A builder of transfer and inspection stations needs a motor-driven linear slide module. It carries a camera head or gripper along a machine bed, between fixed stops, two shifts a day. The builder's fitters install and service it with ordinary hand tools, often with the machine still in its line. The module lies flat, indoors, at 5 to 40 °C in dry air with a little dust. Parts dropped from above must not reach the drive. If an end-of-travel signal fails at full speed, the carriage must still stop without metal striking metal.

The cabinets already hold 200 V servo drives. Their matching 400 W motors give 1.27 N m continuously and 3.8 N m at peak, have a 60 mm square flange and are 134 mm long behind its face. Home and end-of-travel signals leave through three-pin M8 connectors at 24 V.

Beds have eight pairs of M6 holes at 200 mm pitch, the last at 198 mm. Some are screwed from below, in rows 82 mm apart, and others from above, in rows 48 mm apart. Two 6 mm dowels, 1200 mm apart, locate the module. Existing tooling plates take six M6 screws at 35 mm pitch, in rows 126 mm apart.

| Need | Target or limit |
|---|---|
| Stroke | 1300 mm |
| Payload | 40 kg, centred within 20 mm of the table's middle |
| Full stroke with payload | 4 s at most |
| Continuous thrust | 350 N |
| Repeatability | ±0.03 mm |
| Static load at the table face | 2930 N down, or 1630 N sideways |
| Travel life with payload | 8000 km |
| Overall length | 1600 mm |
| Overall width | 280 mm |
| Overall height | 90 mm |
| Mass | 27 kg at most |
| Volume | 600 a year |

# The design

**What the stroke, the clock and the thrust ask**

Full stroke in 4 s means a cruise speed of at least 325 mm/s, and more once acceleration is counted. The motor must also give 350 N continuously from 1.27 N m.

A toothed belt running the whole length is the simple answer. But a 20-tooth pulley of 5 mm pitch moves it 100 mm a turn, so the motor gives only 2π × 1.27 / 0.1 = 80 N. It would need a reducer of about 5:1, whose backlash works against ±0.03 mm. I choose a ball screw.

The lead is boxed in from both sides. At 88 % efficiency over belt or coupling and screw, a 25 mm lead gives 281 N, which is too little. A 20 mm lead gives 2π × 1.27 × 0.88 / 0.020 = 351 N.

**A long screw sets the speed**

The screw is 20 mm across and 17 mm at the root. With the carriage at the drive end, about 1376 mm hangs free between nut and far bearing. Taken as clamped at the nut and supported at the bearing, it whirls near 1690 rpm. I cap it at 1300 rpm, 77 % of that, which gives 430 mm/s. At 2 m/s² the stroke takes 1300/430 + 0.43/2 = 3.2 s. A 10 mm lead at the same cap would need 6 s. The price is a 3000 rpm motor that never passes 1300.

**Where the motor goes**

In line with the screw, the motor makes the module at least 1496 + 11 + 30 + 134 + 2 = 1673 mm long, too much for the 1600 mm limit. On top, 60 mm of motor over a 75.5 mm body breaks the height limit. So it lies beside the body, at screw height, and drives through a belt across one end.

Two 30-tooth HTD 5M pulleys keep the ratio at 1:1. A 380 mm belt puts them 115 mm apart. A 350 mm belt would leave about 1 mm between motor and carriage, and the motor must slide nearly 7 mm inward to let the belt over the flanges. Peak torque pulls 3.8 / 0.0239 = 159 N, so 85 N in each span keeps the slack side taut. An M3 jack screw sets this. Four M5 screws then clamp the motor to a tapped steel plate behind the drive plate.

**Guiding the table**

A side load of 1630 N at the table face, 79 mm up, acts about 45 mm above the rails: 73 N m of roll. One 15 mm rail would take that as 4.9 kN across its own width. Two rails 82 mm apart take it as 0.9 kN each. I use two bought low rails with one block each, rated 7.8 kN.

The carriage is a 90 mm slice of 6061-T6 extrusion. Its two 11 mm wings rise through slots beside a fixed cover. If one wing takes the whole side load, its root, cut into by two counterbores, sees 1630 × 21.75 / (82 × 8.5² / 6) = 36 MPa, low for this alloy, which yields at about 240 MPa.

The blocks sit 8 mm off the table's middle. With 40 kg a further 20 mm out, they carry 392 × 0.028 = 11 N m of pitch. I estimate 10,000 km at 14 N m, still to be tested. Heavier steady overhang does not suit a two-block table.

**One extrusion as bed, wall and cable rail**

The base is 6063-T6, 134 wide and 51 high. In steel the same section would weigh some 16 kg more and break the mass limit. At 600 a year, nearly 900 m of profile, an own die is justified, and it gives trough, rail webs and side T-slots for nothing. The sole is faced first. Both rail seats are then cut in one set-up, so that they differ by no more than 0.02 mm at any place.

The top cover is another extrusion, clamped at both ends. It sags about 0.4 mm; merely resting there, it would sag five times as much. Four turned acetal pads on the carriage run 1 mm below its ribs and catch it if somebody leans on it.

**Holding the screw**

Two 7002 angular contact bearings stand back to back at the drive end, in a turned C45 housing with a turned cap. The far 6202 bearing floats. Over 20 °C the aluminium base outgrows the screw by about 1450 × 11e-6 × 20 = 0.3 mm, and the bearing has 1.5 mm to go inward.

The far housing is milled from 6061-T6. It slides between the rail shoulders and is tightened from above, through two plugged holes in the top cover, once the cover has set it lengthwise. Screws from below would be out of reach until the module came off its bed.

**When a limit fails**

The limits trip 1 mm past the stroke and leave 9 mm before the bumpers; the drive needs about 7 to stop. If a limit fails, payload, carriage and rotating parts act like 66 kg at 430 mm/s: 6.1 J, plus 1050 N of motor push. Two moulded TPU bumpers at each end should give about 6 mm at 5.4 kN, to be tested. Metal meets only after 8 mm.

The rotating parts' share, about 25 of the 66 kg, also loads the screw: 25 × (5400 − 1050) / 66 + 1050 = 2.7 kN. Each of the four M4 screws in cap and housing takes 0.7 kN of the 5 kN that grade 8.8 bears. The bearings' static rating must still be had from their maker.

**Plates, sheet and signals**

The drive plate is milled from 10 mm 6061-T6, because the motor's clamping plate slides in a pocket 6.5 mm deep. The belt cover is folded from 1.2 mm steel. End plate, motor plate, sensor flag and brackets are laser cut, which needs no dies.

Three fork sensors sit on the side away from the motor. A flag on the carriage passes through them, so no cable moves. Their leads run along the base to three M8 connectors near the belt box. The limits conduct while lit, so a broken lead stops travel.

**Putting it together, and getting back in**

1. Rails go on the base, the second aligned from the first.
2. Carriage, screw and bearings are built on the bench and lowered in as one group.
3. The drive plate follows. The far bearing centres the nut, and the nut then centres the fixed housing. A parallel must hold the middle of the screw level meanwhile, or the nut sets low.
4. Motor, pulleys and belt come next, then sensors, then covers.

Three nipples take grease through the side slots with the covers on. The top cover's drive-end screws pass above the belt, so it comes off without slackening it.

**Check against the brief**

- Stroke: met, 1300 mm plus 10 mm to each bumper.
- Payload: met for thrust, 66 kg × 2 m/s² = 132 N; life under it is below.
- Stroke time: met by calculation, 3.2 s.
- Thrust: not shown. 350 N by calculation leaves no margin for the drag of wipers and bearings, so a motor pulley with fewer teeth must be worked out, then tested.
- Repeatability: to be tested, once the nut's axial play, open in the model, is fixed.
- Static loads: 1465 N a block and 23 N m of pitch (66 allowed) downward, 73 N m of roll (124 allowed) and 36 MPa at the wing root sideways; to be tested as a whole.
- Life: estimated above 8000 km, to be tested.
- Climate: met for growth, 1450 × 11e-6 × 35 = 0.6 mm of the far bearing's 1.5 mm; wear in dust to be tested.
- Length: met, 1545 mm over screw heads.
- Width: met, 248 mm from connector shelf to motor connector, with the motor slid fully out.
- Height: met, 81 mm.
- Mass: met, 23.6 kg.
- Supply, bed and tooling interfaces: met, with a 200 V motor, M8 connectors, M6 bed rows 82 and 48 mm apart, dowel holes 1200 mm apart and table rows 126 mm apart. On beds screwed from above, the top cover must be off while the module is screwed down.
- Volume: the processes suit 600 a year.
- Stop after a failed limit: open at the far end, as told below; to be tested.
- Falling parts: missed. The cover shields the screw, but a strip 4 mm wide stays open on each side, where small parts can fall in beside the rails. Before release, a brush strip along each lower edge of the cover must close it, giving way to the wings and the grease nozzle. Its drag comes off a thrust without margin, so the drag has to be tried out, and a motor pulley with fewer teeth worked out alongside. The model has neither yet: it has no brush strips, and its motor pulley has 30 teeth.
- Service in the line with hand tools: met for grease, for the far housing's screws, which a 5 mm key reaches through the top cover with the carriage at the drive end, and for belt and top cover where about 40 mm is free beyond each end of the module, though the tooling plate must come off before the top cover.

**Weak spots**

Even brushes wouldn't seal the side slots, so this is no module for chips or spray. There is no brake and the screw runs back, so upright use needs a braked motor. The belt cover's top screws stand 1.65 mm above the table face, so a tooling plate must not reach over the belt box. Two M6 screws hold the far housing largely by friction: at about 9 kN each and a coefficient of 0.15, 2.7 kN against the bumpers' 5.4 kN. A full-speed hit there may shift it by up to 1 mm, and its seating should be checked afterwards. This stays open: before release, a shimmed stop on the base must back each foot. The model has none.

design.py (build123d, millimetres) builds the pieces and their assembly, and ends with product, the parts list, where each made piece names the folder of its shop programs. Its other words: bodies: what moves as one, the first standing still; joins: how the copies of a body hold; joints: a tree, each at 0 in the pose drawn; flexible: thin and springy; stops: copies that meet at the end of a range; couples: gears, screws, belts and cables; cables: drawn only; order: each copy with the way it comes from, and how far; show: about six seconds of the product at work; stands: false if it is held, hung or bolted down; mounted: what a wall, door or bench holds; in_place: wound, tied or threaded where it sits; carries: the load of its use; yearly: how many are made in a year; spec: the ratings, loads, sizes and flows of such a product; drives: what moves each axis; tools: tool points with their payload; unit: two parts of one bought reducer or screw; tolerances: datums, sizes and fits that matter, by piece. Part 1 of 3:

FILE: design.py
"""Semi-enclosed ball screw slide module, 134 wide, 1300 stroke, 400 W servo folded to the left.

x runs from the far end of the base to the belt box, the motor lies on the -y side, z = 0 is the mounting face.
"""
import math

from build123d import *


# ---------------------------------------------------------------- main sizes
STROKE = 1300
LENGTH = STROKE + 243
BOX_DEPTH = 45
END_T = 2
BASE_L = LENGTH - BOX_DEPTH - END_T
HOME_X = BASE_L - 107  # middle of the carriage at the drive end of its stroke
OVERTRAVEL = 10  # from each end of the stroke to the bumpers
AXIS_Z = 41.5  # height of screw and motor
MOTOR_Y = -115
LEAD = 20
EASE = 0.5  # lead-in chamfer of bores and spigots

# ISO metric coarse threads, ISO 273 clearance holes
PITCH = {3: 0.5, 4: 0.7, 5: 0.8, 6: 1}
CLEAR = {3: 3.4, 4: 4.5, 5: 5.5, 6: 6.6}
M4_SINK_D = 8
THREAD_DEPTH = 12  # blind threads
DRILL_POINT = 140

# ---------------------------------------------------------------- base
BASE_W, BASE_H = 134, 51
WALL_Y = 59  # inner face of the side walls
FOOT_CHAMFER, RIM_CHAMFER, RIM_INNER_CHAMFER = 2.5, 1, 1.5
BAND_Z, BAND_DEPTH = (33.5, 43.5), 1
FLUTE_Z, FLUTE_W = (13, 18, 23), 1
SLOT_Z = (8.5, 27.5)
SLOT_OPEN, NOTCH_DEPTH = 3.5, 5.5
SLOT_LIP, SLOT_W, SLOT_DEPTH = 1.5, 5.8, 6  # takes ISO 4032 M3 nuts
FLOOR_T, SOLE_T = 6, 5
RELIEF_W, RELIEF_DEPTH = 36, 0.5  # the base stands on two faced strips
TROUGH_Y, DECK_Z, LEDGE_Z = 31, 19, 28.5
WEB_T, WEB_R = 14, 2  # web under each rail
SEAT_Z = 26  # rail seats
SKIM = 0.5  # machining stock on extruded faces
BASE_SKIM = 1  # on the sole and the rail seats it covers the bow of the profile too
SIDE_PLAY = 0.3  # the second rail is aligned from the master rail
MOUNT_END, MOUNT_PITCH, MOUNT_PITCHES = 50, 200, 6
MOUNT_X = [MOUNT_END - END_T] + [BASE_L - MOUNT_END - i * MOUNT_PITCH for i in range(MOUNT_PITCHES, -1, -1)]
INSIDE_MOUNT_Y = 24  # two more rows, for M6 screws from above through the trough's floor
PIN_D, PIN_DEPTH, PIN_SLOT = 6, 8, 2  # a hole and a slot under the master rail take the machine's ISO 8734 dowels
PIN_X, PIN_SLOT_X = (x - MOUNT_PITCH / 2 for x in (MOUNT_X[-1], MOUNT_X[1]))
END_HOLES = [(s * y, z) for y, z in ((62, 44.5), (38, 16)) for s in (1, -1)]
END_THREAD = 9
DOWEL_D, DOWEL_L, DOWEL_IN, DOWEL_HOLE = 4, 12, 7, 8.5  # ISO 8734
DOWEL_Y, DOWEL_Z = 54, 23.5
EARTH_X, EARTH_Z = 1407, 15.5  # M4 for the frame's own earth lead
DOWEL_SEAT_D = 3.97  # 5/32 reamer, tight in the aluminium

# ---------------------------------------------------------------- guides: low profile rail 15 with one block
# The two-block table allows 124 N m of roll and 66 N m of pitch or yaw, a third of the blocks' static moment.
RAIL_Y = 41
RAIL_W, RAIL_H, RAIL_WAIST, RAIL_L = 15, 12.5, 11, 1430
RAIL_START, RAIL_PITCH, RAIL_HOLES = 31, 60, 24
RAIL_SINK_D, RAIL_SINK, RAIL_THREAD = 7.5, 5.3, 10
RAIL_SCREW_X = [RAIL_START + RAIL_L / 2 + (i - (RAIL_HOLES - 1) / 2) * RAIL_PITCH for i in range(RAIL_HOLES)]
SHOULDER_Y = RAIL_Y + RAIL_W / 2
BLOCK_H, BLOCK_GAP, BLOCK_W, BLOCK_L, BLOCK_STEEL = 24, 4.5, 34, 57, 40
BLOCK_PITCH, BLOCK_THREAD, BLOCK_NIPPLE_Z = 26, 6, 18.5
BLOCK_NIPPLE_RISE = 27  # all three nipples are greased through the side slots, with a needle nozzle 4 across and the covers on
BLOCK_X = 8  # from the middle of the wings, where the counterbores of the block screws scallop them
PLATE_M6 = [(s * RAIL_Y, 13) for s in (1, -1)]  # drive plate to base
PLATE_M3 = [(s * 62.5, 47) for s in (1, -1)]

# ---------------------------------------------------------------- top cover
COVER_W, COVER_FLAT, COVER_TOP, COVER_LIP_Z = 110, 80, 75.5, 64.5
COVER_SLOPE, COVER_R = 25, 3
GROOVE_Y, GROOVE_DEPTH = (21, 31.5), 2
COVER_T, COVER_LIP_T = 3, 2.5
RIB_Y = sum(GROOVE_Y) / 2
RIB_T, RIB_Z, RIB_ROOT_W, RIB_ROOT_Z = 8.5, 63, 15, 70.5  # two ribs stiffen the span
COVER_GAP = 0.5  # to the end plate
PORT_D, PLUG_D, PLUG_T, PLUG_STEM_L = 10, 13, 1.5, 7  # two plugged holes let a key through to the far housing's screws
# Both ends are clamped, so the cover sags 0.4 and rings at 28 Hz, above the screw's 22 turns a second.
COVER_HOLES = [(s * RIB_Y, 67) for s in (1, -1)]  # the cover is screwed from its ends, with M4 at the far one
DRIVE_COVER_HOLES = [(s * RIB_Y, 70) for s in (1, -1)]  # M3 at the drive end, where screw and driver pass over the tensioned belt

# ---------------------------------------------------------------- carriage
WING_L, WING_T, WING_OUT, WING_TOP = 90, 11, 68.5, 79
WING_STEP, WING_STEP_Z, WING_BOTTOM = 1, 70, 53
WING_HOLES = [(x, s * 63) for x in (-35, 0, 35) for s in (1, -1)]
FLAG_HOLE_X, FLAG_HOLE_Z, FLAG_THREAD = (-40, -15, 15, 40), 59, 6
TABLE_BOTTOM, TABLE_TOP = SEAT_Z + BLOCK_H, 61.5
VALLEY_Y, VALLEY_Z, HUMP_Z = (22, 33), 60.5, 66  # room for the cover's ribs
RIDGE_Y, RIDGE_Z = 47.5, 64.5  # a ridge over each block meets the drive end's bumpers
BOSS_Y = RAIL_Y - BLOCK_W / 2
BOSS_SETBACK, BOSS_BOTTOM, BOSS_CHAMFER = 14, 17, 3
BROW_Z = 44.5  # above it the nut housing reaches the front, and meets the far bumpers
BOSS_CORE_D, BOSS_BORE_DEPTH = 30, 48
BLOCK_HOLES = [(BLOCK_X + a * BLOCK_PITCH / 2, s * RAIL_Y + b * BLOCK_PITCH / 2) for s in (1, -1) for b in (1, -1) for a in (1, -1)]
BLOCK_SCREW_Z = TABLE_BOTTOM + 6.5  # floor of the counterbores

# ---------------------------------------------------------------- slide pads under the cover's ribs
# A bowed or loaded cover comes down 1 onto the pads, and its lips still clear the table by 2.
PAD_D, PAD_GAP, PAD_HOLE_D, PAD_TIGHT, PAD_STEM_L = 10, 1, 5, 0.08, 7
PAD_T = RIB_Z - PAD_GAP - VALLEY_Z
PADS = [(x, s * sum(VALLEY_Y) / 2) for x in (-33, 33) for s in (1, -1)]

# ---------------------------------------------------------------- ball screw 20 x 20 with a DIN 69051 nut
SCREW_D, JOURNAL_D = 20, 15
ROOT_D, TRACK_D, STARTS = 17, 3.2, 2
NUT_D, NUT_L, NUT_FLANGE_D, NUT_FLANGE_T, NUT_FLATS, NUT_PCD = 36, 57, 58, 10, 44, 47
NUT_OIL_ANGLE, NUT_OIL_R, NUT_OIL_THREAD = 22.5, 28.5, 7.5
NUT_CLOCK = 7  # the nut is turned so that its port looks through the middle of the side slot, 7 clear of cover and wall
NUT_FLOAT = 0.6  # play in the carriage: the far bearing centres the nut before its screws are tightened
JOURNAL_L, LOCK_THREAD_L, LOCK_PITCH = 40, 12, 1
SEAT_D, SEAT_L = 12, 26
FAR_SHOULDER_X, FAR_JOURNAL_L = 16.5, 14.5
CLIP_GROOVE_D, CLIP_GROOVE_W, CLIP_T = 14.3, 1.1, 1  # DIN 471 15 x 1
LOCK_NUT_D, LOCK_NUT_AF, LOCK_NUT_T = 25, 22, 8

# ---------------------------------------------------------------- the nut's funnel nipple, DIN 3405 A, for a pointed nozzle
FUNNEL_THREAD, FUNNEL_DEEP, FUNNEL_AF, FUNNEL_H = 6, 6, 7, 3
FUNNEL_MOUTH_D, FUNNEL_BORE_D, FUNNEL_BALL_D = 6, 2, 2.5

# ---------------------------------------------------------------- screw supports
PAIR_D, PAIR_W, PAIR_RING_D = 32, 9, 20.4  # 7002
FAR_D, FAR_W, FAR_RING_D = 35, 11, 21.4  # 6202
HOUSING_D, HOUSING_L, HOUSING_BORE_DEPTH, HOUSING_THROUGH_D = 56, 25, 20, 27.5
PILOT_D, PILOT_L = 32, 3
PILOT_PLAY, HOUSING_CLEAR = 0.8, 4.8  # room for the ball nut to centre the housing
HOUSING_PCD, HOUSING_THREAD, HOUSING_SINK = 44, 8, 10.5
CAP_T, CAP_GAP, CAP_PLAY = 5, 0.6, 0.1  # the cap bears on the outer rings, not on the housing
CAP_SPIGOT_L = HOUSING_BORE_DEPTH - 2 * PAIR_W + CAP_GAP
CAP_RECESS_D, CAP_RECESS, CAP_BORE_D = 27.5, 1, 20.5
SPACER_D, SPACER_BORE, SPACER_L = 20, 15.05, 6
HOUSING_X = BASE_L - HOUSING_L
PAIR_X = HOUSING_X + HOUSING_BORE_DEPTH - 2 * PAIR_W
SHOULDER_X = PAIR_X - SPACER_L
THREAD_L = SHOULDER_X - FAR_SHOULDER_X
FAR_X, FAR_T = 1, 19
FAR_BODY_Y, FAR_TOP, FAR_FOOT_T, FAR_BELLY_Y, FAR_BELLY_Z = 32, 71.5, 12, 24, 18
FAR_INSIDE_R, FAR_CORNER_R = 3.5, 2
FAR_REBATE, FAR_REBATE_Z = 5, 62.5  # room for the heads of the cover screws
FAR_SIDE_PLAY, FAR_GUIDE_X = 0.04, (23, 29)  # the feet slide between both shoulders; the second one falls back before its rail begins
FAR_FOOT_Y = SHOULDER_Y - FAR_SIDE_PLAY / 2
# The housing is screwed down through holes in the top cover, so it is tightened while that cover sets it lengthwise.
FAR_SCREW_X, FAR_SCREW_HOLE, FAR_THREAD = 14.5, 7, 15
FAR_FLOAT, FAR_THROUGH_D = 1.5, 30  # the bearing follows the screw's length, and its growth with heat
FAR_BORE_DEPTH = FAR_SHOULDER_X + FAR_FLOAT - FAR_X

# ---------------------------------------------------------------- end stops
# With the payload, 66 kg move at 430 mm/s. Should a limit fail and 1050 N go on pushing, two bumpers of 95 Shore A give 6 and take 5.4 kN;
# metal meets only after 8 at the drive end and 9 at the far end.
BUMPER_D, BUMPER_L, BUMPER_FLOOR, BUMPER_SINK_D, BUMPER_DRAFT = 16, 14, 3, 6.2, 2
FAR_STOP_Y, FAR_STOP_Z, POST_Y, POST_Z = 21, 53.5, 42, 57
POST_D, BUMPER_THREAD = BUMPER_D, 9
POST_L = BASE_L - HOME_X - WING_L / 2 - OVERTRAVEL - BUMPER_L

# ---------------------------------------------------------------- end plate
END_KNEE = (54, 68.5)
END_R = 1.5

# ---------------------------------------------------------------- belt box
BOX_W, BOX_H, BOX_Y = 225, 75, -45
SHEET_T, SHEET_R = 1.2, 1.2
BOX_SEAM, BOX_PLAY, BOX_HOLE_D = 0.2, 0.25, 4
BOX_SCREW_X, BOX_SCREW_PITCH, BOX_THREAD = 5, 110, 5.5
PLATE_T = 10
PLATE_W, PLATE_H = (size - 2 * (SHEET_T + BOX_PLAY) for size in (BOX_W, BOX_H))
PLATE_Z = AXIS_Z + BOX_PLAY  # the belt cover rests on the plate's top edge
PLATE_R = 1
PLATE_SINK = 4.5
DOWEL_PLAY, DOWEL_SLOT = 0.02, 1  # one round hole and one slot
SLIDE_IN, SLIDE_OUT = 8, 1.5  # travel of the motor; the belt passes over a pulley's flange from 6.6 in
MOTOR_OPENING = 50.2
MOTOR_PLATE, MOTOR_PLATE_T, MOTOR_PLATE_R, MOTOR_PLATE_HOLE = 60, 6, 6, 36
POCKET_DEPTH, POCKET_PLAY = 6.5, 0.25
# A jack screw in the plate's edge draws the motor plate outward, to 85 N a span: the peak torque pulls 159 N, and the motor's shaft bears 180.
JACK_Z, JACK_L, JACK_THREAD = AXIS_Z + 13, 12, 8
JACK_NOTCH_W, JACK_NOTCH, JACK_NOTCH_R = 13, 4, 3

# ---------------------------------------------------------------- belt drive HTD 5M, 1:1
BELT_PITCH, BELT_W, BELT_BACK, BELT_LAND = 5, 15, 1.17, 0.57
BELT_TOOTH = [(0.58, 1.94), (1.07, 1.6), (1.44, 0.97), (1.6, 0)]
PULLEY_TEETH, PULLEY_OD, PULLEY_FACE = 30, 46.6, 17
PULLEY_GROOVE_DEPTH, PULLEY_GROOVE_TOP, PULLEY_GROOVE_BOTTOM, PULLEY_GROOVE_R = 2.16, 3.25, 3.05, 1.48
PULLEY_FLANGE_D, PULLEY_FLANGE_T, PULLEY_HUB_D, PULLEY_HUB_L = 51, 1.5, 33, 8
PULLEY_L = PULLEY_HUB_L + 2 * PULLEY_FLANGE_T + PULLEY_FACE
PULLEY_X = SHOULDER_X + JOURNAL_L
SET_SCREW_D, SET_SCREW_L = 5, 6
KEYS = {12: (4, 2.5, 1.8), 14: (5, 3, 2.3)}  # DIN 6885 by shaft: width, depth in the shaft, depth in the hub
KEY_L, SCREW_KEY_X, MOTOR_KEY_X = 20, 11, 18

# ---------------------------------------------------------------- servo, 60 flange
MOTOR_W, MOTOR_L, MOTOR_FLANGE_T, MOTOR_FLANGE_D = 60, 134, 7, 80
MOTOR_PCD, MOTOR_PILOT_D, MOTOR_PILOT_L, MOTOR_SHAFT_D, MOTOR_SHAFT_L = 70, 50, 3, 14, 30
MOTOR_NOTCH, MOTOR_NOTCH_R, MOTOR_EDGE_R = (19.5, 19.5), 5, 2
MOTOR_BODY_L, COLLAR_T, COLLAR_W = 94, 3, 61
CAP_NOTCH = (13.5, 20)
LABEL_W, LABEL_DEPTH = 19, 1
TIE_AT, TIE_D, TIE_H = (16.8, 25.5), 5, 3
POWER_X, POWER_SIZE = -76.5, (23, 14, 27)
SIGNAL_X, SIGNAL_SIZE = -126, (15, 8, 28)
ROTOR_D, ROTOR_X, ROTOR_JOURNAL_D, AIR_GAP = 30, (-78, -18), 17, 0.5
ROTOR_SHOULDER_X = 4  # the motor pulley's longer hub stops here, in line with the screw pulley
MOTOR_HUB_EXTRA = PULLEY_X - BASE_L - ROTOR_SHOULDER_X
DISC_D, DISC_X, DISC_T = 24, -112, 2  # encoder disc

# ---------------------------------------------------------------- sensors, on the side away from the motor
FLAG_X = sum(FLAG_HOLE_X[:2]) / 2
FLAG_W, FLAG_TOP, FLAG_SPACER_T, FLAG_R = 35, 69.5, 3, 1.5
FLAG_T, FLAG_BEND_R = 2, 2
BLADE_W, BLADE_STEP_Z, BLADE_BOTTOM, JOGGLE = 25, 49, 30, 45
BRACKET_W, BRACKET_Z, BRACKET_T, BRACKET_R = 28, (13, 32.5), 5, 2
SENSOR_Z, SENSOR_PITCH, SENSOR_EAR_T = 18, 19, 3
SENSOR_L, SENSOR_T, SENSOR_W, SENSOR_H, FORK_W, FORK_DEPTH = 26, 6.4, 13.4, 19, 5, 9
BEAM_Y = BASE_W / 2 + BRACKET_T + SENSOR_W / 2
TRIP, HOME_SENSOR_STEP = 1, 30  # the limits trip just beyond the stroke; the drive stops the payload in 7 of the 9 that are left
LIMIT_X = HOME_X + FLAG_X + BLADE_W / 2 + TRIP
SENSOR_X = [LIMIT_X, LIMIT_X - HOME_SENSOR_STEP, HOME_X - STROKE + FLAG_X - BLADE_W / 2 - TRIP]
SHELF_X, SHELF_L, SHELF_Z, SHELF_OUT, SHELF_SCREW_PITCH = 1452, 56, (3, 29), 20.5, 44
SOCKET_PITCH, SOCKET_HOLE = 18, 8.2  # male M8 panel connectors, IEC 61076-2-104, for the cabinet's angled female cordsets
SOCKET_X = [SHELF_X + i * SOCKET_PITCH for i in (-1, 0, 1)]
SOCKET_THREAD, SOCKET_BORE, SOCKET_FACE, SOCKET_TAIL, SOCKET_CUP = 8, 5.6, 11, 7, 3
SOCKET_FLANGE_D, SOCKET_FLANGE_T, SOCKET_DEEP, SOCKET_PIN_D, SOCKET_PIN_L = 11, 2, 7, 1, 5.5
SOCKET_NUT_AF, SOCKET_NUT_T = 10, 2.5
SOCKET_PIN_R = 1.7
SOCKET_PINS = [(SOCKET_PIN_R, 0), (-SOCKET_PIN_R, 0), (0, SOCKET_PIN_R)]  # pins 1 and 3 face each other; pin 4, square to them, keys the plug
BOOT_L, BOOT_T = 14, 0.6  # its end lies this far under the shelf
SLOT_NUT_AF, SLOT_NUT_T, WASHER_T = 5.5, 2.4, 0.5
LEAD_D, LEAD_Z = 3, 4
CLIP_X = [150 + i * 275 for i in range(5)]
CLIP_W, CLIP_BAND, CLIP_REACH, CLIP_END, CLIP_HOLE, CLIP_SPRING = 10, 1.2, 9.5, 14.5, 4.4, 0.2

LOW = (Align.CENTER, Align.CENTER, Align.MIN)
HIGH = (Align.CENTER, Align.CENTER, Align.MAX)
AHEAD, BACK, UP, DOWN, LEFT, RIGHT = (1, 0, 0), (-1, 0, 0), (0, 0, 1), (0, 0, -1), (0, 1, 0), (0, -1, 0)


def facing(at, way):
    """The place at a point whose z points the given way; its x points up, or along the slide."""
    return Location(Plane(origin=at, z_dir=way, x_dir=UP if way[0] else AHEAD))


def bolt_circle(pcd, start):
    """Four places on a circle."""
    return [(pcd / 2 * math.cos(math.radians(start + 90 * i)), pcd / 2 * math.sin(math.radians(start + 90 * i))) for i in range(4)]


def both_sides(half):
    """The whole of an outline that is given from the centre plane round to the centre plane."""
    return half + [(-y, z) for y, z in half[::-1] if y]


def corners(sketch, points):
    """The sketch's vertices at these points and at their mirror images."""
    return [v for v in sketch.vertices() if any(math.dist((abs(v.X), v.Y), p) < 0.001 for p in points)]


def drill_depth(d, thread):
    return thread + 3 * PITCH[d]


def point_length(d):
    return d / 2 / math.tan(math.radians(DRILL_POINT / 2))


def tapped(d, thread):
    """The room of a blind tapped hole under z = 0: thread, core hole and drill point."""
    core, deep = d - PITCH[d], drill_depth(d, thread)
    with BuildPart() as hole:
        with BuildSketch(Plane.XZ):
            Polygon((0, 0), (0, -deep - point_length(core)), (core / 2, -deep), (core / 2, -thread), (d / 2, -thread), (d / 2, 0), align=None)
        revolve(axis=Axis.Z)
    return hole.part


FLANGE_HOLES = bolt_circle(NUT_PCD, 45)
NUT_HOLES = bolt_circle(NUT_PCD, 45 - NUT_CLOCK)  # y and z from the screw's axis
CAP_HOLES = bolt_circle(HOUSING_PCD, 0)
HOUSING_HOLES = bolt_circle(HOUSING_PCD, 45)
MOTOR_HOLES = bolt_circle(MOTOR_PCD, 45)
BOX_SCREW_Y = [BOX_Y + s * BOX_SCREW_PITCH / 2 for s in (1, -1)]


# ================================================================ made pieces
def base_section():
    """The base as extruded, with stock on sole and seats: a trough between two rail decks, hollow ledges and side walls with T-slots."""
    side, web_in, web_out = BASE_W / 2, RAIL_Y - WEB_T / 2, RAIL_Y + WEB_T / 2
    outside = [(0, RELIEF_DEPTH), (RELIEF_W / 2 - RELIEF_DEPTH, RELIEF_DEPTH), (RELIEF_W / 2 + BASE_SKIM, -BASE_SKIM), (side - FOOT_CHAMFER - BASE_SKIM, -BASE_SKIM), (side, FOOT_CHAMFER),
               (side, BAND_Z[0]), (side - BAND_DEPTH, BAND_Z[0]), (side - BAND_DEPTH, BAND_Z[1]), (side, BAND_Z[1]),
               (side, BASE_H - RIM_CHAMFER), (side - RIM_CHAMFER, BASE_H), (WALL_Y + RIM_INNER_CHAMFER, BASE_H), (WALL_Y, BASE_H - RIM_INNER_CHAMFER)]
    inside = [(WALL_Y, LEDGE_Z), (SHOULDER_Y - BASE_SKIM, LEDGE_Z), (SHOULDER_Y - BASE_SKIM, SEAT_Z + BASE_SKIM), (TROUGH_Y, SEAT_Z + BASE_SKIM),
              (TROUGH_Y, DECK_Z), (web_in, DECK_Z), (web_in, FLOOR_T), (0, FLOOR_T)]
    with BuildSketch() as section:
        Polygon(*both_sides(outside + inside), align=None)
        fillet(corners(section, [(web_in, FLOOR_T)]), WEB_R)
        fillet(corners(section, [(WALL_Y, LEDGE_Z), (TROUGH_Y, DECK_Z), (web_in, DECK_Z)]), WEB_R / 2)
        for s in (1, -1):
            with Locations((s * (web_out + WALL_Y) / 2, (SOLE_T + DECK_Z) / 2)):
                RectangleRounded(WALL_Y - web_out, DECK_Z - SOLE_T, WEB_R, mode=Mode.SUBTRACT)
            with Locations(*[(s * side, z) for z in SLOT_Z]):
                Rectangle(2 * SLOT_DEPTH, SLOT_OPEN, mode=Mode.SUBTRACT)
            with Locations(*[(s * (side - (SLOT_LIP + SLOT_DEPTH) / 2), z) for z in SLOT_Z]):
                Rectangle(SLOT_DEPTH - SLOT_LIP, SLOT_W, mode=Mode.SUBTRACT)
            with Locations(*[(s * side, z) for z in FLUTE_Z]):
                RegularPolygon(FLUTE_W / 2, 4, mode=Mode.SUBTRACT)
    return section.sketch


SECOND_SHOULDER = [(FAR_GUIDE_X[0], -SHOULDER_Y), (FAR_GUIDE_X[1], -SHOULDER_Y - SIDE_PLAY)]


def make_base():
    with BuildPart() as base:
        extrude(Plane.YZ * base_section(), amount=BASE_L, dir=AHEAD)
        Box(BASE_L, BASE_W, BASE_SKIM, align=(Align.MIN, Align.CENTER, Align.MAX), mode=Mode.SUBTRACT)  # the sole is faced
        with BuildSketch(Plane.XY.offset(SEAT_Z)):  # rail seats; the master rail lies against the +y shoulder
            Polygon((0, -SHOULDER_Y), *SECOND_SHOULDER, (BASE_L, -SHOULDER_Y - SIDE_PLAY), (BASE_L, SHOULDER_Y), (0, SHOULDER_Y), align=None)
        extrude(amount=BASE_H, mode=Mode.SUBTRACT)
        with Locations(*[(x, s * RAIL_Y, SEAT_Z) for x in RAIL_SCREW_X for s in (1, -1)]):
            add(tapped(4, RAIL_THREAD), mode=Mode.SUBTRACT)
        with Locations(*[(FAR_SCREW_X, s * RAIL_Y, SEAT_Z) for s in (1, -1)]):  # far housing
            add(tapped(6, FAR_THREAD), mode=Mode.SUBTRACT)
        with Locations(*[facing((x, s * RAIL_Y, 0), DOWN) for x in MOUNT_X for s in (1, -1)]):  # mounting holes
            add(tapped(6, THREAD_DEPTH), mode=Mode.SUBTRACT)
        with Locations(*[(x, s * INSIDE_MOUNT_Y, FLOOR_T) for x in MOUNT_X for s in (1, -1)]):
            Hole(CLEAR[6] / 2, FLOOR_T)
        with BuildSketch():  # the pins that locate the module
            with Locations((PIN_X, RAIL_Y)):
                Circle(PIN_D / 2)
            with Locations((PIN_SLOT_X, RAIL_Y)):
                SlotCenterToCenter(PIN_SLOT, PIN_D)
        extrude(amount=PIN_DEPTH, mode=Mode.SUBTRACT)
        with Locations(*[facing((0, y, z), BACK) for y, z in END_HOLES]):
            add(tapped(3, END_THREAD), mode=Mode.SUBTRACT)
        for d, holes in ((6, PLATE_M6), (3, PLATE_M3)):
            with Locations(*[facing((BASE_L, y, z), AHEAD) for y, z in holes]):
                add(tapped(d, THREAD_DEPTH), mode=Mode.SUBTRACT)
        with Locations(*[facing((BASE_L, s * DOWEL_Y, DOWEL_Z), AHEAD) for s in (1, -1)]):
            Cylinder(DOWEL_SEAT_D / 2, DOWEL_HOLE, align=HIGH, mode=Mode.SUBTRACT)
        with Locations(facing((EARTH_X, BASE_W / 2, EARTH_Z), LEFT)):  # tapped through the wall
            Cylinder(4 / 2, THREAD_DEPTH, align=HIGH, mode=Mode.SUBTRACT)
    return base.part


def cover_section():
    """The top cover as extruded: a flat crown with two grooves, a rib under each, and sloping shoulders."""
    slope = math.radians(COVER_SLOPE)
    side, flat, under = COVER_W / 2, COVER_FLAT / 2, COVER_TOP - COVER_T
    knee = (side, COVER_TOP - (side - flat) * math.tan(slope))
    inner_flat = flat - COVER_T * math.tan(slope / 2)
    inner_knee = (side - COVER_LIP_T, under - (side - COVER_LIP_T - inner_flat) * math.tan(slope))
    root, taper = RIB_ROOT_W / 2, under - RIB_ROOT_Z
    rib_tips = [(RIB_Y - RIB_T / 2, RIB_Z), (RIB_Y + RIB_T / 2, RIB_Z)]
    with BuildSketch() as section:
        Polygon(*both_sides([(0, under), (RIB_Y - root - taper, under), (RIB_Y - root, RIB_ROOT_Z), (RIB_Y - RIB_T / 2, RIB_ROOT_Z), *rib_tips,
                             (RIB_Y + RIB_T / 2, RIB_ROOT_Z), (RIB_Y + root, RIB_ROOT_Z), (RIB_Y + root + taper, under), (inner_flat, under), inner_knee,
                             (side - COVER_LIP_T, COVER_LIP_Z), (side, COVER_LIP_Z), knee, (flat, COVER_TOP), (0, COVER_TOP)]), align=None)
        fillet(corners(section, [knee]), COVER_R)
        fillet(corners(section, rib_tips), COVER_R / 3)
        with Locations((RIB_Y, COVER_TOP), (-RIB_Y, COVER_TOP)):
            Rectangle(GROOVE_Y[1] - GROOVE_Y[0], 2 * GROOVE_DEPTH, mode=Mode.SUBTRACT)
    return section.sketch


def make_top_cover():
    with BuildPart() as cover:
        extrude(Plane.YZ.offset(COVER_GAP) * cover_section(), amount=BASE_L - COVER_GAP, dir=AHEAD)
        with Locations((0, 0, FAR_TOP)):  # the ribs are cut back to rest on the far housing
            Box(FAR_X + FAR_T, COVER_FLAT, FAR_TOP - RIB_Z, align=(Align.MIN, Align.CENTER, Align.MAX), mode=Mode.SUBTRACT)
        with Locations(*[(FAR_SCREW_X, s * RAIL_Y, COVER_TOP) for s in (1, -1)]):  # for the key to the far housing's screws
            Hole(PORT_D / 2, COVER_TOP - COVER_LIP_Z)
        with Locations(*[facing((FAR_X + FAR_T, y, z), BACK) for y, z in COVER_HOLES]):
            add(tapped(4, THREAD_DEPTH), mode=Mode.SUBTRACT)
        with Locations(*[facing((BASE_L, y, z), AHEAD) for y, z in DRIVE_COVER_HOLES]):
            add(tapped(3, THREAD_DEPTH), mode=Mode.SUBTRACT)
    return cover.part


def carriage_section():
    """The carriage as extruded, with stock on the wings' tops and reference edges, the block seats and the sides of the nut housing."""
    wing_in, wing_side, boss, seat = WING_OUT - WING_T, WING_OUT - WING_STEP, BOSS_Y + SKIM, TABLE_BOTTOM - SKIM
    with BuildSketch() as section:
        Polygon(*both_sides([(0, BOSS_BOTTOM), (BOSS_Y - BOSS_CHAMFER, BOSS_BOTTOM), (boss, BOSS_BOTTOM + BOSS_CHAMFER + SKIM), (boss, seat), (wing_in, seat),
                             (wing_in, WING_BOTTOM), (wing_side, WING_BOTTOM), (wing_side, WING_STEP_Z), (WING_OUT + SKIM, WING_STEP_Z),
                             (WING_OUT + SKIM, WING_TOP + SKIM), (wing_in, WING_TOP + SKIM), (wing_in, TABLE_TOP),
                             (RIDGE_Y + RIDGE_Z - TABLE_TOP, TABLE_TOP), (RIDGE_Y, RIDGE_Z), (VALLEY_Y[1] + RIDGE_Z - VALLEY_Z, RIDGE_Z),
                             (VALLEY_Y[1], VALLEY_Z), (VALLEY_Y[0], VALLEY_Z), (VALLEY_Y[0] - HUMP_Z + VALLEY_Z, HUMP_Z), (0, HUMP_Z)]), align=None)
        with Locations((0, AXIS_Z)):
            Circle(BOSS_CORE_D / 2, mode=Mode.SUBTRACT)
    return section.sketch


def make_carriage():
    front, rear, room = -WING_L / 2, WING_L / 2, (NUT_D + NUT_FLOAT) / 2
    with BuildPart() as carriage:
        extrude(Plane.YZ.offset(front) * carriage_section(), amount=WING_L, dir=AHEAD)
        Box(WING_L, 2 * WING_OUT, WING_TOP, align=LOW, mode=Mode.INTERSECT)  # tooling seats on the wing tops, against a wing's milled edge and end
        with Locations((0, BOSS_Y, TABLE_BOTTOM)):  # seat and reference edge of the master block
            Box(WING_L, WING_OUT, TABLE_BOTTOM, align=(Align.CENTER, Align.MIN, Align.MAX), mode=Mode.SUBTRACT)
        with Locations((0, SIDE_PLAY - BOSS_Y, TABLE_BOTTOM)):
            Box(WING_L, WING_OUT, TABLE_BOTTOM, align=(Align.CENTER, Align.MAX, Align.MAX), mode=Mode.SUBTRACT)
        with Locations((front, 0, BROW_Z)):
            Box(BOSS_SETBACK, 2 * BOSS_Y, BROW_Z, align=(Align.MIN, Align.CENTER, Align.MAX), mode=Mode.SUBTRACT)
        with Locations(facing((rear, 0, AXIS_Z), AHEAD)):  # room for the ball nut
            Cylinder(room, BOSS_BORE_DEPTH, align=HIGH, mode=Mode.SUBTRACT)
            Cone(room, room + EASE, EASE, align=HIGH, mode=Mode.SUBTRACT)
        with Locations(*[facing((rear, y, AXIS_Z + z), AHEAD) for y, z in NUT_HOLES]):
            add(tapped(6, THREAD_DEPTH), mode=Mode.SUBTRACT)
        with Locations(*[(x, y, VALLEY_Z) for x, y in PADS]):
            Hole(PAD_HOLE_D / 2, VALLEY_Z - TABLE_BOTTOM)
        with Locations(*[(x, y, WING_TOP) for x, y in BLOCK_HOLES]):  # the outer counterbores scallop the wings
            CounterBoreHole(CLEAR[4] / 2, M4_SINK_D / 2, WING_TOP - BLOCK_SCREW_Z, WING_TOP - TABLE_BOTTOM)
        with Locations(*[(x, y, WING_TOP) for x, y in WING_HOLES]):  # tooling holes
            add(tapped(6, THREAD_DEPTH), mode=Mode.SUBTRACT)
        with Locations(*[facing((x, way[1] * (WING_OUT - WING_STEP), FLAG_HOLE_Z), way) for x in FLAG_HOLE_X for way in (LEFT, RIGHT)]):
            add(tapped(3, FLAG_THREAD), mode=Mode.SUBTRACT)
    return carriage.part


def make_slide_pad():
    """The head seats on z = 0; the stem is pressed into the carriage."""
    with BuildPart() as pad:
        Cylinder(PAD_D / 2, PAD_T, align=LOW)
        Cylinder((PAD_HOLE_D + PAD_TIGHT) / 2, PAD_STEM_L, align=HIGH)
        rims = pad.edges().filter_by(GeomType.CIRCLE).sort_by(Axis.Z)
        chamfer([rims[0], rims[-1]], EASE)
    return pad.part


def end_plate_outline():
    side = BASE_W / 2
    with BuildSketch() as outline:
        Polygon(*both_sides([(side, 0), (side, BASE_H), END_KNEE, (COVER_FLAT / 2, COVER_TOP)]), align=None)
        fillet(corners(outline, [(side, 0)]), END_R)
        with Locations(*[(s * side, z) for z in SLOT_Z for s in (1, -1)]):  # the T-slots stay open
            Rectangle(2 * NOTCH_DEPTH, SLOT_OPEN, mode=Mode.SUBTRACT)
        with Locations(*END_HOLES):
            Circle(CLEAR[3] / 2, mode=Mode.SUBTRACT)
    return outline.sketch


def make_end_plate():
    with BuildPart() as plate:
        extrude(Plane.YZ * end_plate_outline(), amount=END_T, dir=AHEAD)
    return plate.part


def far_housing_outline():
    foot = SEAT_Z + FAR_FOOT_T
    with BuildSketch() as outline:
        Polygon(*both_sides([(FAR_BELLY_Y, FAR_BELLY_Z), (FAR_BELLY_Y, SEAT_Z), (FAR_FOOT_Y, SEAT_Z), (FAR_FOOT_Y, foot), (FAR_BODY_Y, foot), (FAR_BODY_Y, FAR_TOP)]), align=None)
        fillet(corners(outline, [(FAR_BELLY_Y, SEAT_Z), (FAR_BODY_Y, foot)]), FAR_INSIDE_R)
        fillet(corners(outline, [(FAR_BELLY_Y, FAR_BELLY_Z), (FAR_FOOT_Y, foot), (FAR_BODY_Y, FAR_TOP)]), FAR_CORNER_R)
        chamfer(corners(outline, [(FAR_FOOT_Y, SEAT_Z)]), EASE)
    return outline.sketch


def make_far_housing():
    """Stands on the rail seats between their shoulders; the bearing floats in its bore."""
    with BuildPart() as housing:
        extrude(Plane.YZ * far_housing_outline(), amount=FAR_T, dir=AHEAD)
        with Locations(facing((0, 0, AXIS_Z), BACK)):
            CounterBoreHole(FAR_THROUGH_D / 2, FAR_D / 2, FAR_BORE_DEPTH)
            Cone(FAR_D / 2, FAR_D / 2 + EASE, EASE, align=HIGH, mode=Mode.SUBTRACT)
        with Locations((0, 0, FAR_REBATE_Z)):
            Box(FAR_REBATE, 2 * FAR_BODY_Y, FAR_TOP, align=(Align.MIN, Align.CENTER, Align.MIN), mode=Mode.SUBTRACT)
        with Locations(*[facing((FAR_T, y, z), AHEAD) for y, z in COVER_HOLES]):
            Hole(CLEAR[4] / 2)
        with Locations(*[facing((FAR_T, s * FAR_STOP_Y, FAR_STOP_Z), AHEAD) for s in (1, -1)]):
            add(tapped(3, BUMPER_THREAD), mode=Mode.SUBTRACT)
        with Locations(*[(FAR_SCREW_X - FAR_X, s * RAIL_Y) for s in (1, -1)]):  # through the feet, with play
            Hole(FAR_SCREW_HOLE / 2)
    return housing.part


def drive_plate_outline():
    with BuildSketch() as outline:
        with Locations((BOX_Y, PLATE_Z)):
            RectangleRounded(PLATE_W, PLATE_H, PLATE_R)
    return outline.sketch


SLIDE, SLIDE_Y = SLIDE_IN + SLIDE_OUT, MOTOR_Y + (SLIDE_IN - SLIDE_OUT) / 2
POCKET_W = MOTOR_PLATE + 2 * POCKET_PLAY
JACK_SEAT = (PLATE_T - POCKET_DEPTH + MOTOR_PLATE_T / 2, BOX_Y - PLATE_W / 2 + JACK_NOTCH, JACK_Z)
JACK_WALL = SLIDE_Y - (POCKET_W + SLIDE) / 2 - JACK_SEAT[1]
PLATE_HOLES = {6: PLATE_M6, 4: [(s * POST_Y, POST_Z) for s in (1, -1)], 3: PLATE_M3 + DRIVE_COVER_HOLES}
PLATE_RIM_HOLES = [((BOX_SCREW_X, y, PLATE_Z + PLATE_H / 2), UP) for y in BOX_SCREW_Y] + [((BOX_SCREW_X, BOX_Y + way[1] * PLATE_W / 2, AXIS_Z), way) for way in (LEFT, RIGHT)]


def make_drive_plate():
    """x = 0 lies on the end of the base; the other face looks into the belt box."""
    with BuildPart() as plate:
        extrude(Plane.YZ * drive_plate_outline(), amount=PLATE_T, dir=AHEAD)
        with BuildSketch(Plane.YZ):
            with Locations((0, AXIS_Z)):
                Circle(PILOT_D / 2)
            with Locations((SLIDE_Y, AXIS_Z)):
                SlotCenterToCenter(SLIDE, MOTOR_OPENING)
        extrude(amount=PLATE_T, mode=Mode.SUBTRACT)
        seat = plate.faces().sort_by(Axis.X)[0]
        chamfer([e for wire in seat.inner_wires() for e in wire.edges()], EASE)
        with BuildSketch(Plane.YZ):
            with Locations(*[(SLIDE_Y + y, AXIS_Z + z) for y, z in MOTOR_HOLES]):
                SlotCenterToCenter(SLIDE, CLEAR[5])
            for d, holes in PLATE_HOLES.items():
                with Locations(*holes):
                    Circle(CLEAR[d] / 2)
            with Locations((DOWEL_Y, DOWEL_Z)):
                Circle((DOWEL_D + DOWEL_PLAY) / 2)
            with Locations((-DOWEL_Y, DOWEL_Z)):
                SlotCenterToCenter(DOWEL_SLOT, DOWEL_D + DOWEL_PLAY)
        extrude(amount=PLATE_T, mode=Mode.SUBTRACT)
        with BuildSketch(Plane.YZ.offset(PLATE_T)):  # the motor plate slides in this pocket
            with Locations((SLIDE_Y, AXIS_Z)):
                RectangleRounded(POCKET_W + SLIDE, POCKET_W, MOTOR_PLATE_R)
            with Locations(JACK_SEAT[1:]):  # notch for the jack screw's head
                RectangleRounded(JACK_NOTCH_W, JACK_NOTCH_W, JACK_NOTCH_R, align=(Align.MAX, Align.CENTER))
        extrude(amount=-POCKET_DEPTH, mode=Mode.SUBTRACT)
        with Locations(facing(JACK_SEAT, RIGHT)):
            Hole(CLEAR[3] / 2, JACK_WALL)
        with Locations(*[facing((PLATE_T, y, AXIS_Z + z), AHEAD) for y, z in HOUSING_HOLES]):
            CounterBoreHole(HOUSING_CLEAR / 2, M4_SINK_D / 2, PLATE_SINK)
        with Locations(*[facing(at, way) for at, way in PLATE_RIM_HOLES]):
            add(tapped(3, BOX_THREAD), mode=Mode.SUBTRACT)
    return plate.part


def channel(width, depth):
    """The section of a bent channel whose back lies on y = 0, with its legs toward -y."""
    with BuildSketch() as section:
        Rectangle(width, depth, align=(Align.CENTER, Align.MAX))
        fillet(section.vertices().group_by(Axis.Y)[-1], SHEET_R + SHEET_T)
        with Locations((0, -SHEET_T)):
            RectangleRounded(width - 2 * SHEET_T, 2 * depth, SHEET_R, align=(Align.CENTER, Align.MAX), mode=Mode.SUBTRACT)
    return section.sketch


BOX_FLANGE = BOX_DEPTH - BOX_SEAM
BEND = SHEET_R + SHEET_T


def make_belt_cover():
    """A pan with its back on z = 0, open toward -z; the long flanges lap over the edges of the short ones."""
    with BuildPart() as cover:
        extrude(Plane.YZ * channel(BOX_H, BOX_FLANGE), amount=BOX_W / 2 - BEND, both=True)
        extrude(Plane.XZ * channel(BOX_W, BOX_FLANGE), amount=BOX_H / 2 - BEND, both=True)
        with BuildSketch(Plane.XY.offset(-BEND)):
            with GridLocations(0, BOX_H - SHEET_T, 1, 2):
                Rectangle(BOX_W, SHEET_T)
            with GridLocations(BOX_W - SHEET_T, 0, 2, 1):
                Rectangle(SHEET_T, BOX_H - 2 * (SHEET_T + BOX_SEAM))
        extrude(amount=BEND - BOX_FLANGE)
        z = BOX_SCREW_X - BOX_DEPTH
        with Locations(*[facing((y - BOX_Y, BOX_H / 2, z), LEFT) for y in BOX_SCREW_Y], *[facing((way[0] * BOX_W / 2, 0, z), way) for way in (AHEAD, BACK)]):
            Hole(BOX_HOLE_D / 2, SHEET_T)
    return cover.part


def motor_plate_outline():
    with BuildSketch() as outline:
        RectangleRounded(MOTOR_PLATE, MOTOR_PLATE, MOTOR_PLATE_R)
        Circle(MOTOR_PLATE_HOLE / 2, mode=Mode.SUBTRACT)
    return outline.sketch


JACK_HOLE = (JACK_Z - AXIS_Z, MOTOR_PLATE / 2, MOTOR_PLATE_T / 2)


def make_motor_plate():
    """Its x points up, and its y toward the jack screw."""
    with BuildPart() as plate:
        extrude(motor_plate_outline(), amount=MOTOR_PLATE_T)
        with Locations(*MOTOR_HOLES):
            Hole(5 / 2)
        with Locations(facing(JACK_HOLE, LEFT)):
            add(tapped(3, JACK_THREAD), mode=Mode.SUBTRACT)
    return plate.part


def make_fixed_housing():
    """z = 0 is the cap's end; the pilot at the other end enters the drive plate with play."""
    out, seat, through, pilot, top = HOUSING_D / 2, PAIR_D / 2, HOUSING_THROUGH_D / 2, (PILOT_D - PILOT_PLAY) / 2, HOUSING_L + PILOT_L
    with BuildPart() as housing:
        with BuildSketch(Plane.XZ) as section:
            Polygon((seat, 0), (out, 0), (out, HOUSING_L), (pilot, HOUSING_L), (pilot, top), (through, top), (through, HOUSING_BORE_DEPTH), (seat, HOUSING_BORE_DEPTH), align=None)
            chamfer(corners(section, [(seat, 0), (out, 0), (out, HOUSING_L), (pilot, top)]), EASE)
        revolve(axis=Axis.Z)
        with Locations(*[(x, y, HOUSING_L) for x, y in CAP_HOLES]):
            CounterBoreHole(CLEAR[4] / 2, M4_SINK_D / 2, HOUSING_SINK)
        with Locations(*[(x, y, HOUSING_L) for x, y in HOUSING_HOLES]):
            add(tapped(4, HOUSING_THREAD), mode=Mode.SUBTRACT)
    return housing.part


def make_bearing_cap():
    """z = 0 is the outer face; the spigot presses on the outer rings, and the bore runs close round the spacer."""
    out, spigot, top = HOUSING_D / 2, (PAIR_D - CAP_PLAY) / 2, CAP_T + CAP_SPIGOT_L
    with BuildPart() as cap:
        with BuildSketch(Plane.XZ) as section:
            Polygon((CAP_BORE_D / 2, 0), (out, 0), (out, CAP_T), (spigot, CAP_T), (spigot, top), (CAP_RECESS_D / 2, top),
                    (CAP_RECESS_D / 2, top - CAP_RECESS), (CAP_BORE_D / 2, top - CAP_RECESS), align=None)
            chamfer(corners(section, [(out, 0), (out, CAP_T), (spigot, top)]), EASE)
        revolve(axis=Axis.Z)
        with Locations(*CAP_HOLES):
            Hole(4 / 2)
    return cap.part


def make_bearing_spacer():
    with BuildPart() as spacer:
        Cylinder(SPACER_D / 2, SPACER_L, align=LOW)
        Hole(SPACER_BORE / 2)
        chamfer([e for e in spacer.edges().filter_by(GeomType.CIRCLE) if e.radius < SPACER_D / 2 - EASE], EASE)
    return spacer.part


def make_stop_post():
    with BuildPart() as post:
        Cylinder(POST_D / 2, POST_L, align=LOW)
        chamfer(post.edges().filter_by(GeomType.CIRCLE), EASE)
        with Locations(facing((0, 0, 0), DOWN)):
            add(tapped(3, BUMPER_THREAD), mode=Mode.SUBTRACT)
        with Locations((0, 0, POST_L)):
            add(tapped(4, THREAD_DEPTH), mode=Mode.SUBTRACT)
    return post.part


def make_bumper():
    draft = math.tan(math.radians(BUMPER_DRAFT))
    nose = (BUMPER_D / 2 - BUMPER_L * draft, BUMPER_L)
    with BuildPart() as bumper:
        with BuildSketch(Plane.XZ) as section:
            Polygon((CLEAR[3] / 2, 0), (BUMPER_D / 2, 0), nose, (BUMPER_SINK_D / 2 + (BUMPER_L - BUMPER_FLOOR) * draft, BUMPER_L),
                    (BUMPER_SINK_D / 2, BUMPER_FLOOR), (CLEAR[3] / 2 + BUMPER_FLOOR * draft, BUMPER_FLOOR), align=None)
            fillet(corners(section, [nose]), 2 * EASE)
        revolve(axis=Axis.Z)
    return bumper.part


def flag_head():
    """The outline that the flag and its spacer share, with the screw holes on y = 0."""
    with BuildSketch() as head:
        with Locations((0, (FLAG_TOP + WING_BOTTOM) / 2 - FLAG_HOLE_Z)):
            RectangleRounded(FLAG_W, FLAG_TOP - WING_BOTTOM, FLAG_R)
        with Locations(*[(x - FLAG_X, 0) for x in FLAG_HOLE_X[:2]]):
            Circle(CLEAR[3] / 2, mode=Mode.SUBTRACT)
    return head.sketch


def make_flag_spacer():
    with BuildPart() as spacer:
        extrude(flag_head(), amount=FLAG_SPACER_T)
    return spacer.part


FLAG_Y = WING_OUT - WING_STEP + FLAG_SPACER_T
BLADE_OFFSET = BEAM_Y - FLAG_T / 2 - FLAG_Y


def make_sensor_flag():
    """The head lies on z = 0; the blade steps out to the middle of the forks."""
    neck, step, tip = (z - FLAG_HOLE_Z for z in (WING_BOTTOM, BLADE_STEP_Z, BLADE_BOTTOM))
    run, mitre = BLADE_OFFSET / math.tan(math.radians(JOGGLE)), FLAG_T * math.tan(math.radians(JOGGLE / 2))
    inner, outer = [(step, FLAG_T), (step - run - mitre, BLADE_OFFSET)], [(step - mitre, 0), (step - run, BLADE_OFFSET + FLAG_T)]
    with BuildPart() as flag:
        extrude(flag_head(), amount=FLAG_T)
        with BuildSketch(Plane.YZ) as blade:
            Polygon((neck, 0), (neck, FLAG_T), inner[0], outer[1], (tip, BLADE_OFFSET + FLAG_T), (tip, BLADE_OFFSET), inner[1], outer[0], align=None)
            fillet(corners(blade, [(-y, z) for y, z in inner]), FLAG_BEND_R)
            fillet(corners(blade, [(-y, z) for y, z in outer]), FLAG_BEND_R + FLAG_T)
        extrude(amount=BLADE_W / 2, both=True)
    return flag.part


def bracket_outline():
    with BuildSketch() as outline:
        with Locations((0, sum(BRACKET_Z) / 2)):
            RectangleRounded(BRACKET_W, BRACKET_Z[1] - BRACKET_Z[0], BRACKET_R)
    return outline.sketch


def make_sensor_bracket():
    with BuildPart() as bracket:
        extrude(bracket_outline(), amount=BRACKET_T)
        for height, d in ((SLOT_Z[1], CLEAR[3]), (SENSOR_Z, 3)):
            with Locations(*[(s * SENSOR_PITCH / 2, height) for s in (1, -1)]):
                Hole(d / 2)
    return bracket.part


def make_socket_bracket():
    """An angle: its foot lies on z = 0, its shelf carries the three sockets."""
    low, top = SHELF_Z
    with BuildPart() as bracket:
        with BuildSketch(Plane.YZ) as section:
            Polygon((low, 0), (top, 0), (top, SHELF_OUT), (top - SHEET_T, SHELF_OUT), (top - SHEET_T, SHEET_T), (low, SHEET_T), align=None)
            fillet(corners(section, [(top - SHEET_T, SHEET_T)]), SHEET_R)
            fillet(corners(section, [(top, 0)]), BEND)
        extrude(amount=SHELF_L / 2, both=True)
        fillet(bracket.edges().filter_by(Axis.Z).group_by(Axis.Y)[0] + bracket.edges().filter_by(Axis.Y).group_by(Axis.Z)[-1], BRACKET_R)
        with Locations(*[(s * SHELF_SCREW_PITCH / 2, SLOT_Z[0]) for s in (1, -1)]):
            Hole(CLEAR[3] / 2)
        with Locations(*[facing((x - SHELF_X, top, BEAM_Y - BASE_W / 2), LEFT) for x in SOCKET_X]):
            Hole(SOCKET_HOLE / 2, SHEET_T)
    return bracket.part


# ================================================================ bought pieces
def rail_section(play):
    w, waist = RAIL_W / 2 + play, RAIL_WAIST / 2 + play
    with BuildSketch() as section:
        Polygon(*both_sides([(w, -play), (w, 0.4 * RAIL_H), (waist, 0.54 * RAIL_H), (waist, 0.66 * RAIL_H), (w, 0.8 * RAIL_H),
                             (w, RAIL_H - EASE + play), (w - EASE, RAIL_H + play)]), align=None)
    return section.sketch


def make_guide_rail():
    with BuildPart() as rail:
        extrude(Plane.YZ * rail_section(0), amount=RAIL_L, dir=AHEAD)
        with Locations(*[(x - RAIL_START, 0, RAIL_H) for x in RAIL_SCREW_X]):
            CounterBoreHole(CLEAR[4] / 2, RAIL_SINK_D / 2, RAIL_SINK, RAIL_H)
    return rail.part


def make_guide_block():
    with BuildPart() as block:
        with Locations((0, 0, BLOCK_GAP)):
            Box(BLOCK_STEEL, BLOCK_W, BLOCK_H - BLOCK_GAP, align=LOW)
            chamfer(block.edges().filter_by(Axis.X).group_by(Axis.Z)[-1], EASE)
            Box(BLOCK_L, BLOCK_W - 1, BLOCK_H - BLOCK_GAP - 1, align=LOW)  # end caps with wipers
        extrude(Plane.YZ * rail_section(0.05), amount=BLOCK_L, both=True, mode=Mode.SUBTRACT)
        with Locations((0, 0, BLOCK_H)):
            with GridLocations(BLOCK_PITCH, BLOCK_PITCH, 2, 2):
                Hole(4 / 2, BLOCK_THREAD)
        with Locations(facing((BLOCK_L / 2, 0, BLOCK_NIPPLE_Z), AHEAD)):
            Hole(4 / 2, BLOCK_THREAD)
    return block.part

def make_block_nipple():
    """M4; the hexagon's underside lies on z = 0, and the head leans toward +x."""
    d, across, body, head, bead, lean = 4, 5, 5, 6.5, 2.3, 45
    with BuildPart() as cone:
        with BuildSketch(Plane.XZ):
            Polygon((0, 0), (0.85 * bead, 0), (0.75 * bead, 0.4 * head), (bead, 0.5 * head), (bead, 0.65 * head), (bead / 2, head), (0, head), align=None)
        revolve(axis=Axis.Z)
    with BuildPart() as nipple:
        Cylinder(d / 2, d, align=HIGH)
        with BuildSketch():
            RegularPolygon(across / 2, 6, major_radius=False)
        extrude(amount=body)
        with Locations(Location((0, 0, body - bead), (0, lean, 0))):
            add(cone.part)
    return nipple.part


def make_funnel_nipple():
    """The hexagon's underside lies on z = 0; a ball closes the bottom of the funnel."""
    throat = FUNNEL_H - (FUNNEL_MOUTH_D - FUNNEL_BORE_D) / 2
    with BuildPart() as nipple:
        Cylinder(FUNNEL_THREAD / 2, FUNNEL_DEEP, align=HIGH)
        chamfer(nipple.edges().group_by(Axis.Z)[0], EASE)
        with BuildSketch():
            RegularPolygon(FUNNEL_AF / 2, 6, major_radius=False, rotation=30)
        extrude(amount=FUNNEL_H)
        with Locations((0, 0, FUNNEL_H)):
            CounterSinkHole(FUNNEL_BORE_D / 2, FUNNEL_MOUTH_D / 2, counter_sink_angle=90)
        with Locations((0, 0, throat - FUNNEL_BALL_D / 2)):
            Sphere(FUNNEL_BALL_D / 2)
    return nipple.part


def key_seat(shaft_d, middle):
    """The room of a DIN 6885 keyway on the +x side of a shaft along z."""
    width, depth, _ = KEYS[shaft_d]
    with BuildPart() as seat:
        with BuildSketch(Plane(origin=(shaft_d / 2 - depth, 0, middle), x_dir=UP, z_dir=AHEAD)):
            SlotOverall(KEY_L, width)
        extrude(amount=width)
    return seat.part


def make_ball_screw():
    """Along z, with the shoulder of the fixed end on z = 0; two right-hand ball tracks run out through both shoulders."""
    with BuildPart() as track:
        with BuildLine() as turn:
            Helix(LEAD, LEAD, (ROOT_D + TRACK_D) / 2)
        with BuildSketch(Plane(origin=turn.line @ 0, z_dir=turn.line % 0)):
            Circle(TRACK_D / 2)
        sweep(path=turn.line, is_frenet=True)
    with BuildPart() as screw:
        Cylinder(SCREW_D / 2, THREAD_L, align=HIGH)
        Cylinder(JOURNAL_D / 2, JOURNAL_L, align=LOW)
        Cylinder(SEAT_D / 2, JOURNAL_L + SEAT_L, align=LOW)
        Cylinder(JOURNAL_D / 2, THREAD_L + FAR_JOURNAL_L, align=HIGH)
        rims = screw.edges().filter_by(GeomType.CIRCLE).sort_by(Axis.Z)
        chamfer([rims[0], rims[-1]], EASE)
        for top, width, d in ((-THREAD_L - FAR_W, CLIP_GROOVE_W, CLIP_GROOVE_D), (JOURNAL_L - LOCK_THREAD_L, 1.5 * LOCK_PITCH, JOURNAL_D - 1.4 * LOCK_PITCH)):
            with BuildSketch(Plane.XY.offset(top)):  # circlip groove and thread run-out
                Circle(SCREW_D / 2)
                Circle(d / 2, mode=Mode.SUBTRACT)
            extrude(amount=-width, mode=Mode.SUBTRACT)
        add(key_seat(SEAT_D, JOURNAL_L + SCREW_KEY_X), mode=Mode.SUBTRACT)
        with Locations(*[(0, 0, TRACK_D - i * LEAD / STARTS) for i in range(STARTS * (math.ceil(THREAD_L / LEAD) + 1) + 1)]):
            add(track.part, mode=Mode.SUBTRACT)
    return screw.part


OIL_WAY = (math.sin(math.radians(NUT_OIL_ANGLE)), -math.cos(math.radians(NUT_OIL_ANGLE)), 0)
OIL_PLACE = Location(Plane(origin=(NUT_OIL_R * OIL_WAY[0], NUT_OIL_R * OIL_WAY[1], NUT_FLANGE_T / 2), z_dir=OIL_WAY, x_dir=UP))


def make_ball_nut():
    """The flange seats on z = 0 with its flats toward x; the body lies below."""
    with BuildPart() as nut:
        Cylinder(NUT_D / 2 - 0.01, NUT_L - NUT_FLANGE_T, align=HIGH)
        chamfer(nut.edges().sort_by(Axis.Z)[0], 2 * EASE)
        with BuildSketch():
            Circle(NUT_FLANGE_D / 2)
            Rectangle(NUT_FLATS, NUT_FLANGE_D, mode=Mode.INTERSECT)
            with Locations(*FLANGE_HOLES, (0, NUT_PCD / 2), (0, -NUT_PCD / 2)):
                Circle(CLEAR[6] / 2, mode=Mode.SUBTRACT)
        extrude(amount=NUT_FLANGE_T)
        Hole(SCREW_D / 2 + 0.03)
        with Locations((0, 0, NUT_FLANGE_T), (0, 0, NUT_FLANGE_T - NUT_L)):  # wipers
            Cylinder(SCREW_D / 2 + 4, 2, mode=Mode.SUBTRACT)
        with Locations(OIL_PLACE):
            Cylinder(NUT_FLANGE_T / 2 - EASE, 2, align=LOW, mode=Mode.SUBTRACT)
            Hole(6 / 2, NUT_OIL_THREAD)
            Hole(3 / 2, NUT_OIL_R)
    return nut.part


def make_inner_ring(ring_d, width):
    with BuildPart() as ring:
        Cylinder(ring_d / 2, width, align=LOW)
        Hole(JOURNAL_D / 2)
    return ring.part


def make_outer_ring(outer_d, ring_d, width):
    with BuildPart() as ring:
        Cylinder(outer_d / 2, width, align=LOW)
        with Locations((0, 0, 0), (0, 0, width)):
            Cylinder(outer_d / 2 - (ring_d - JOURNAL_D) / 2, 0.6, mode=Mode.SUBTRACT)
        Hole(ring_d / 2 + 0.05)
    return ring.part


def make_lock_nut():
    with BuildPart() as nut:
        with BuildSketch():
            Circle(LOCK_NUT_D / 2)
            Rectangle(LOCK_NUT_AF, LOCK_NUT_AF, mode=Mode.INTERSECT)
            Circle(JOURNAL_D / 2, mode=Mode.SUBTRACT)
        extrude(amount=LOCK_NUT_T)
    return nut.part


def make_circlip():
    inner, band, lug, lug_w, gap, eye = CLIP_GROOVE_D / 2, 2.2, 3.6, 3.4, 3.3, 1.7
    across = (gap + lug_w) / 2
    with BuildPart() as ring:
        with BuildSketch():
            with Locations((0, 0.2 * band)):
                Circle(inner + 0.8 * band)
            with Locations((-across, -0.6 * inner), (across, -0.6 * inner)):
                Rectangle(lug_w, inner + lug, align=(Align.CENTER, Align.MAX))
            Circle(inner + lug, mode=Mode.INTERSECT)
            Circle(inner, mode=Mode.SUBTRACT)
            Rectangle(gap, inner + 2 * lug, align=(Align.CENTER, Align.MAX), mode=Mode.SUBTRACT)
            down = math.sqrt((inner + lug - eye) ** 2 - across**2)
            with Locations((-across, -down), (across, -down)):
                Circle(eye / 2, mode=Mode.SUBTRACT)
        extrude(amount=CLIP_T)
    return ring.part


def make_key(shaft_d):
    width = KEYS[shaft_d][0]
    with BuildPart() as key:
        with BuildSketch():
            SlotOverall(KEY_L, width)
        extrude(amount=width)
        chamfer(key.edges().group_by(Axis.Z)[0] + key.edges().group_by(Axis.Z)[-1], 0.2)
    return key.part


def set_screw_seats(bore):
    """Where the two set screws of a pulley bear, on the key and on the shaft."""
    width, depth, _ = KEYS[bore]
    return [((bore / 2 - depth + width, 0, PULLEY_HUB_L / 2), AHEAD), ((0, bore / 2, PULLEY_HUB_L / 2), LEFT)]
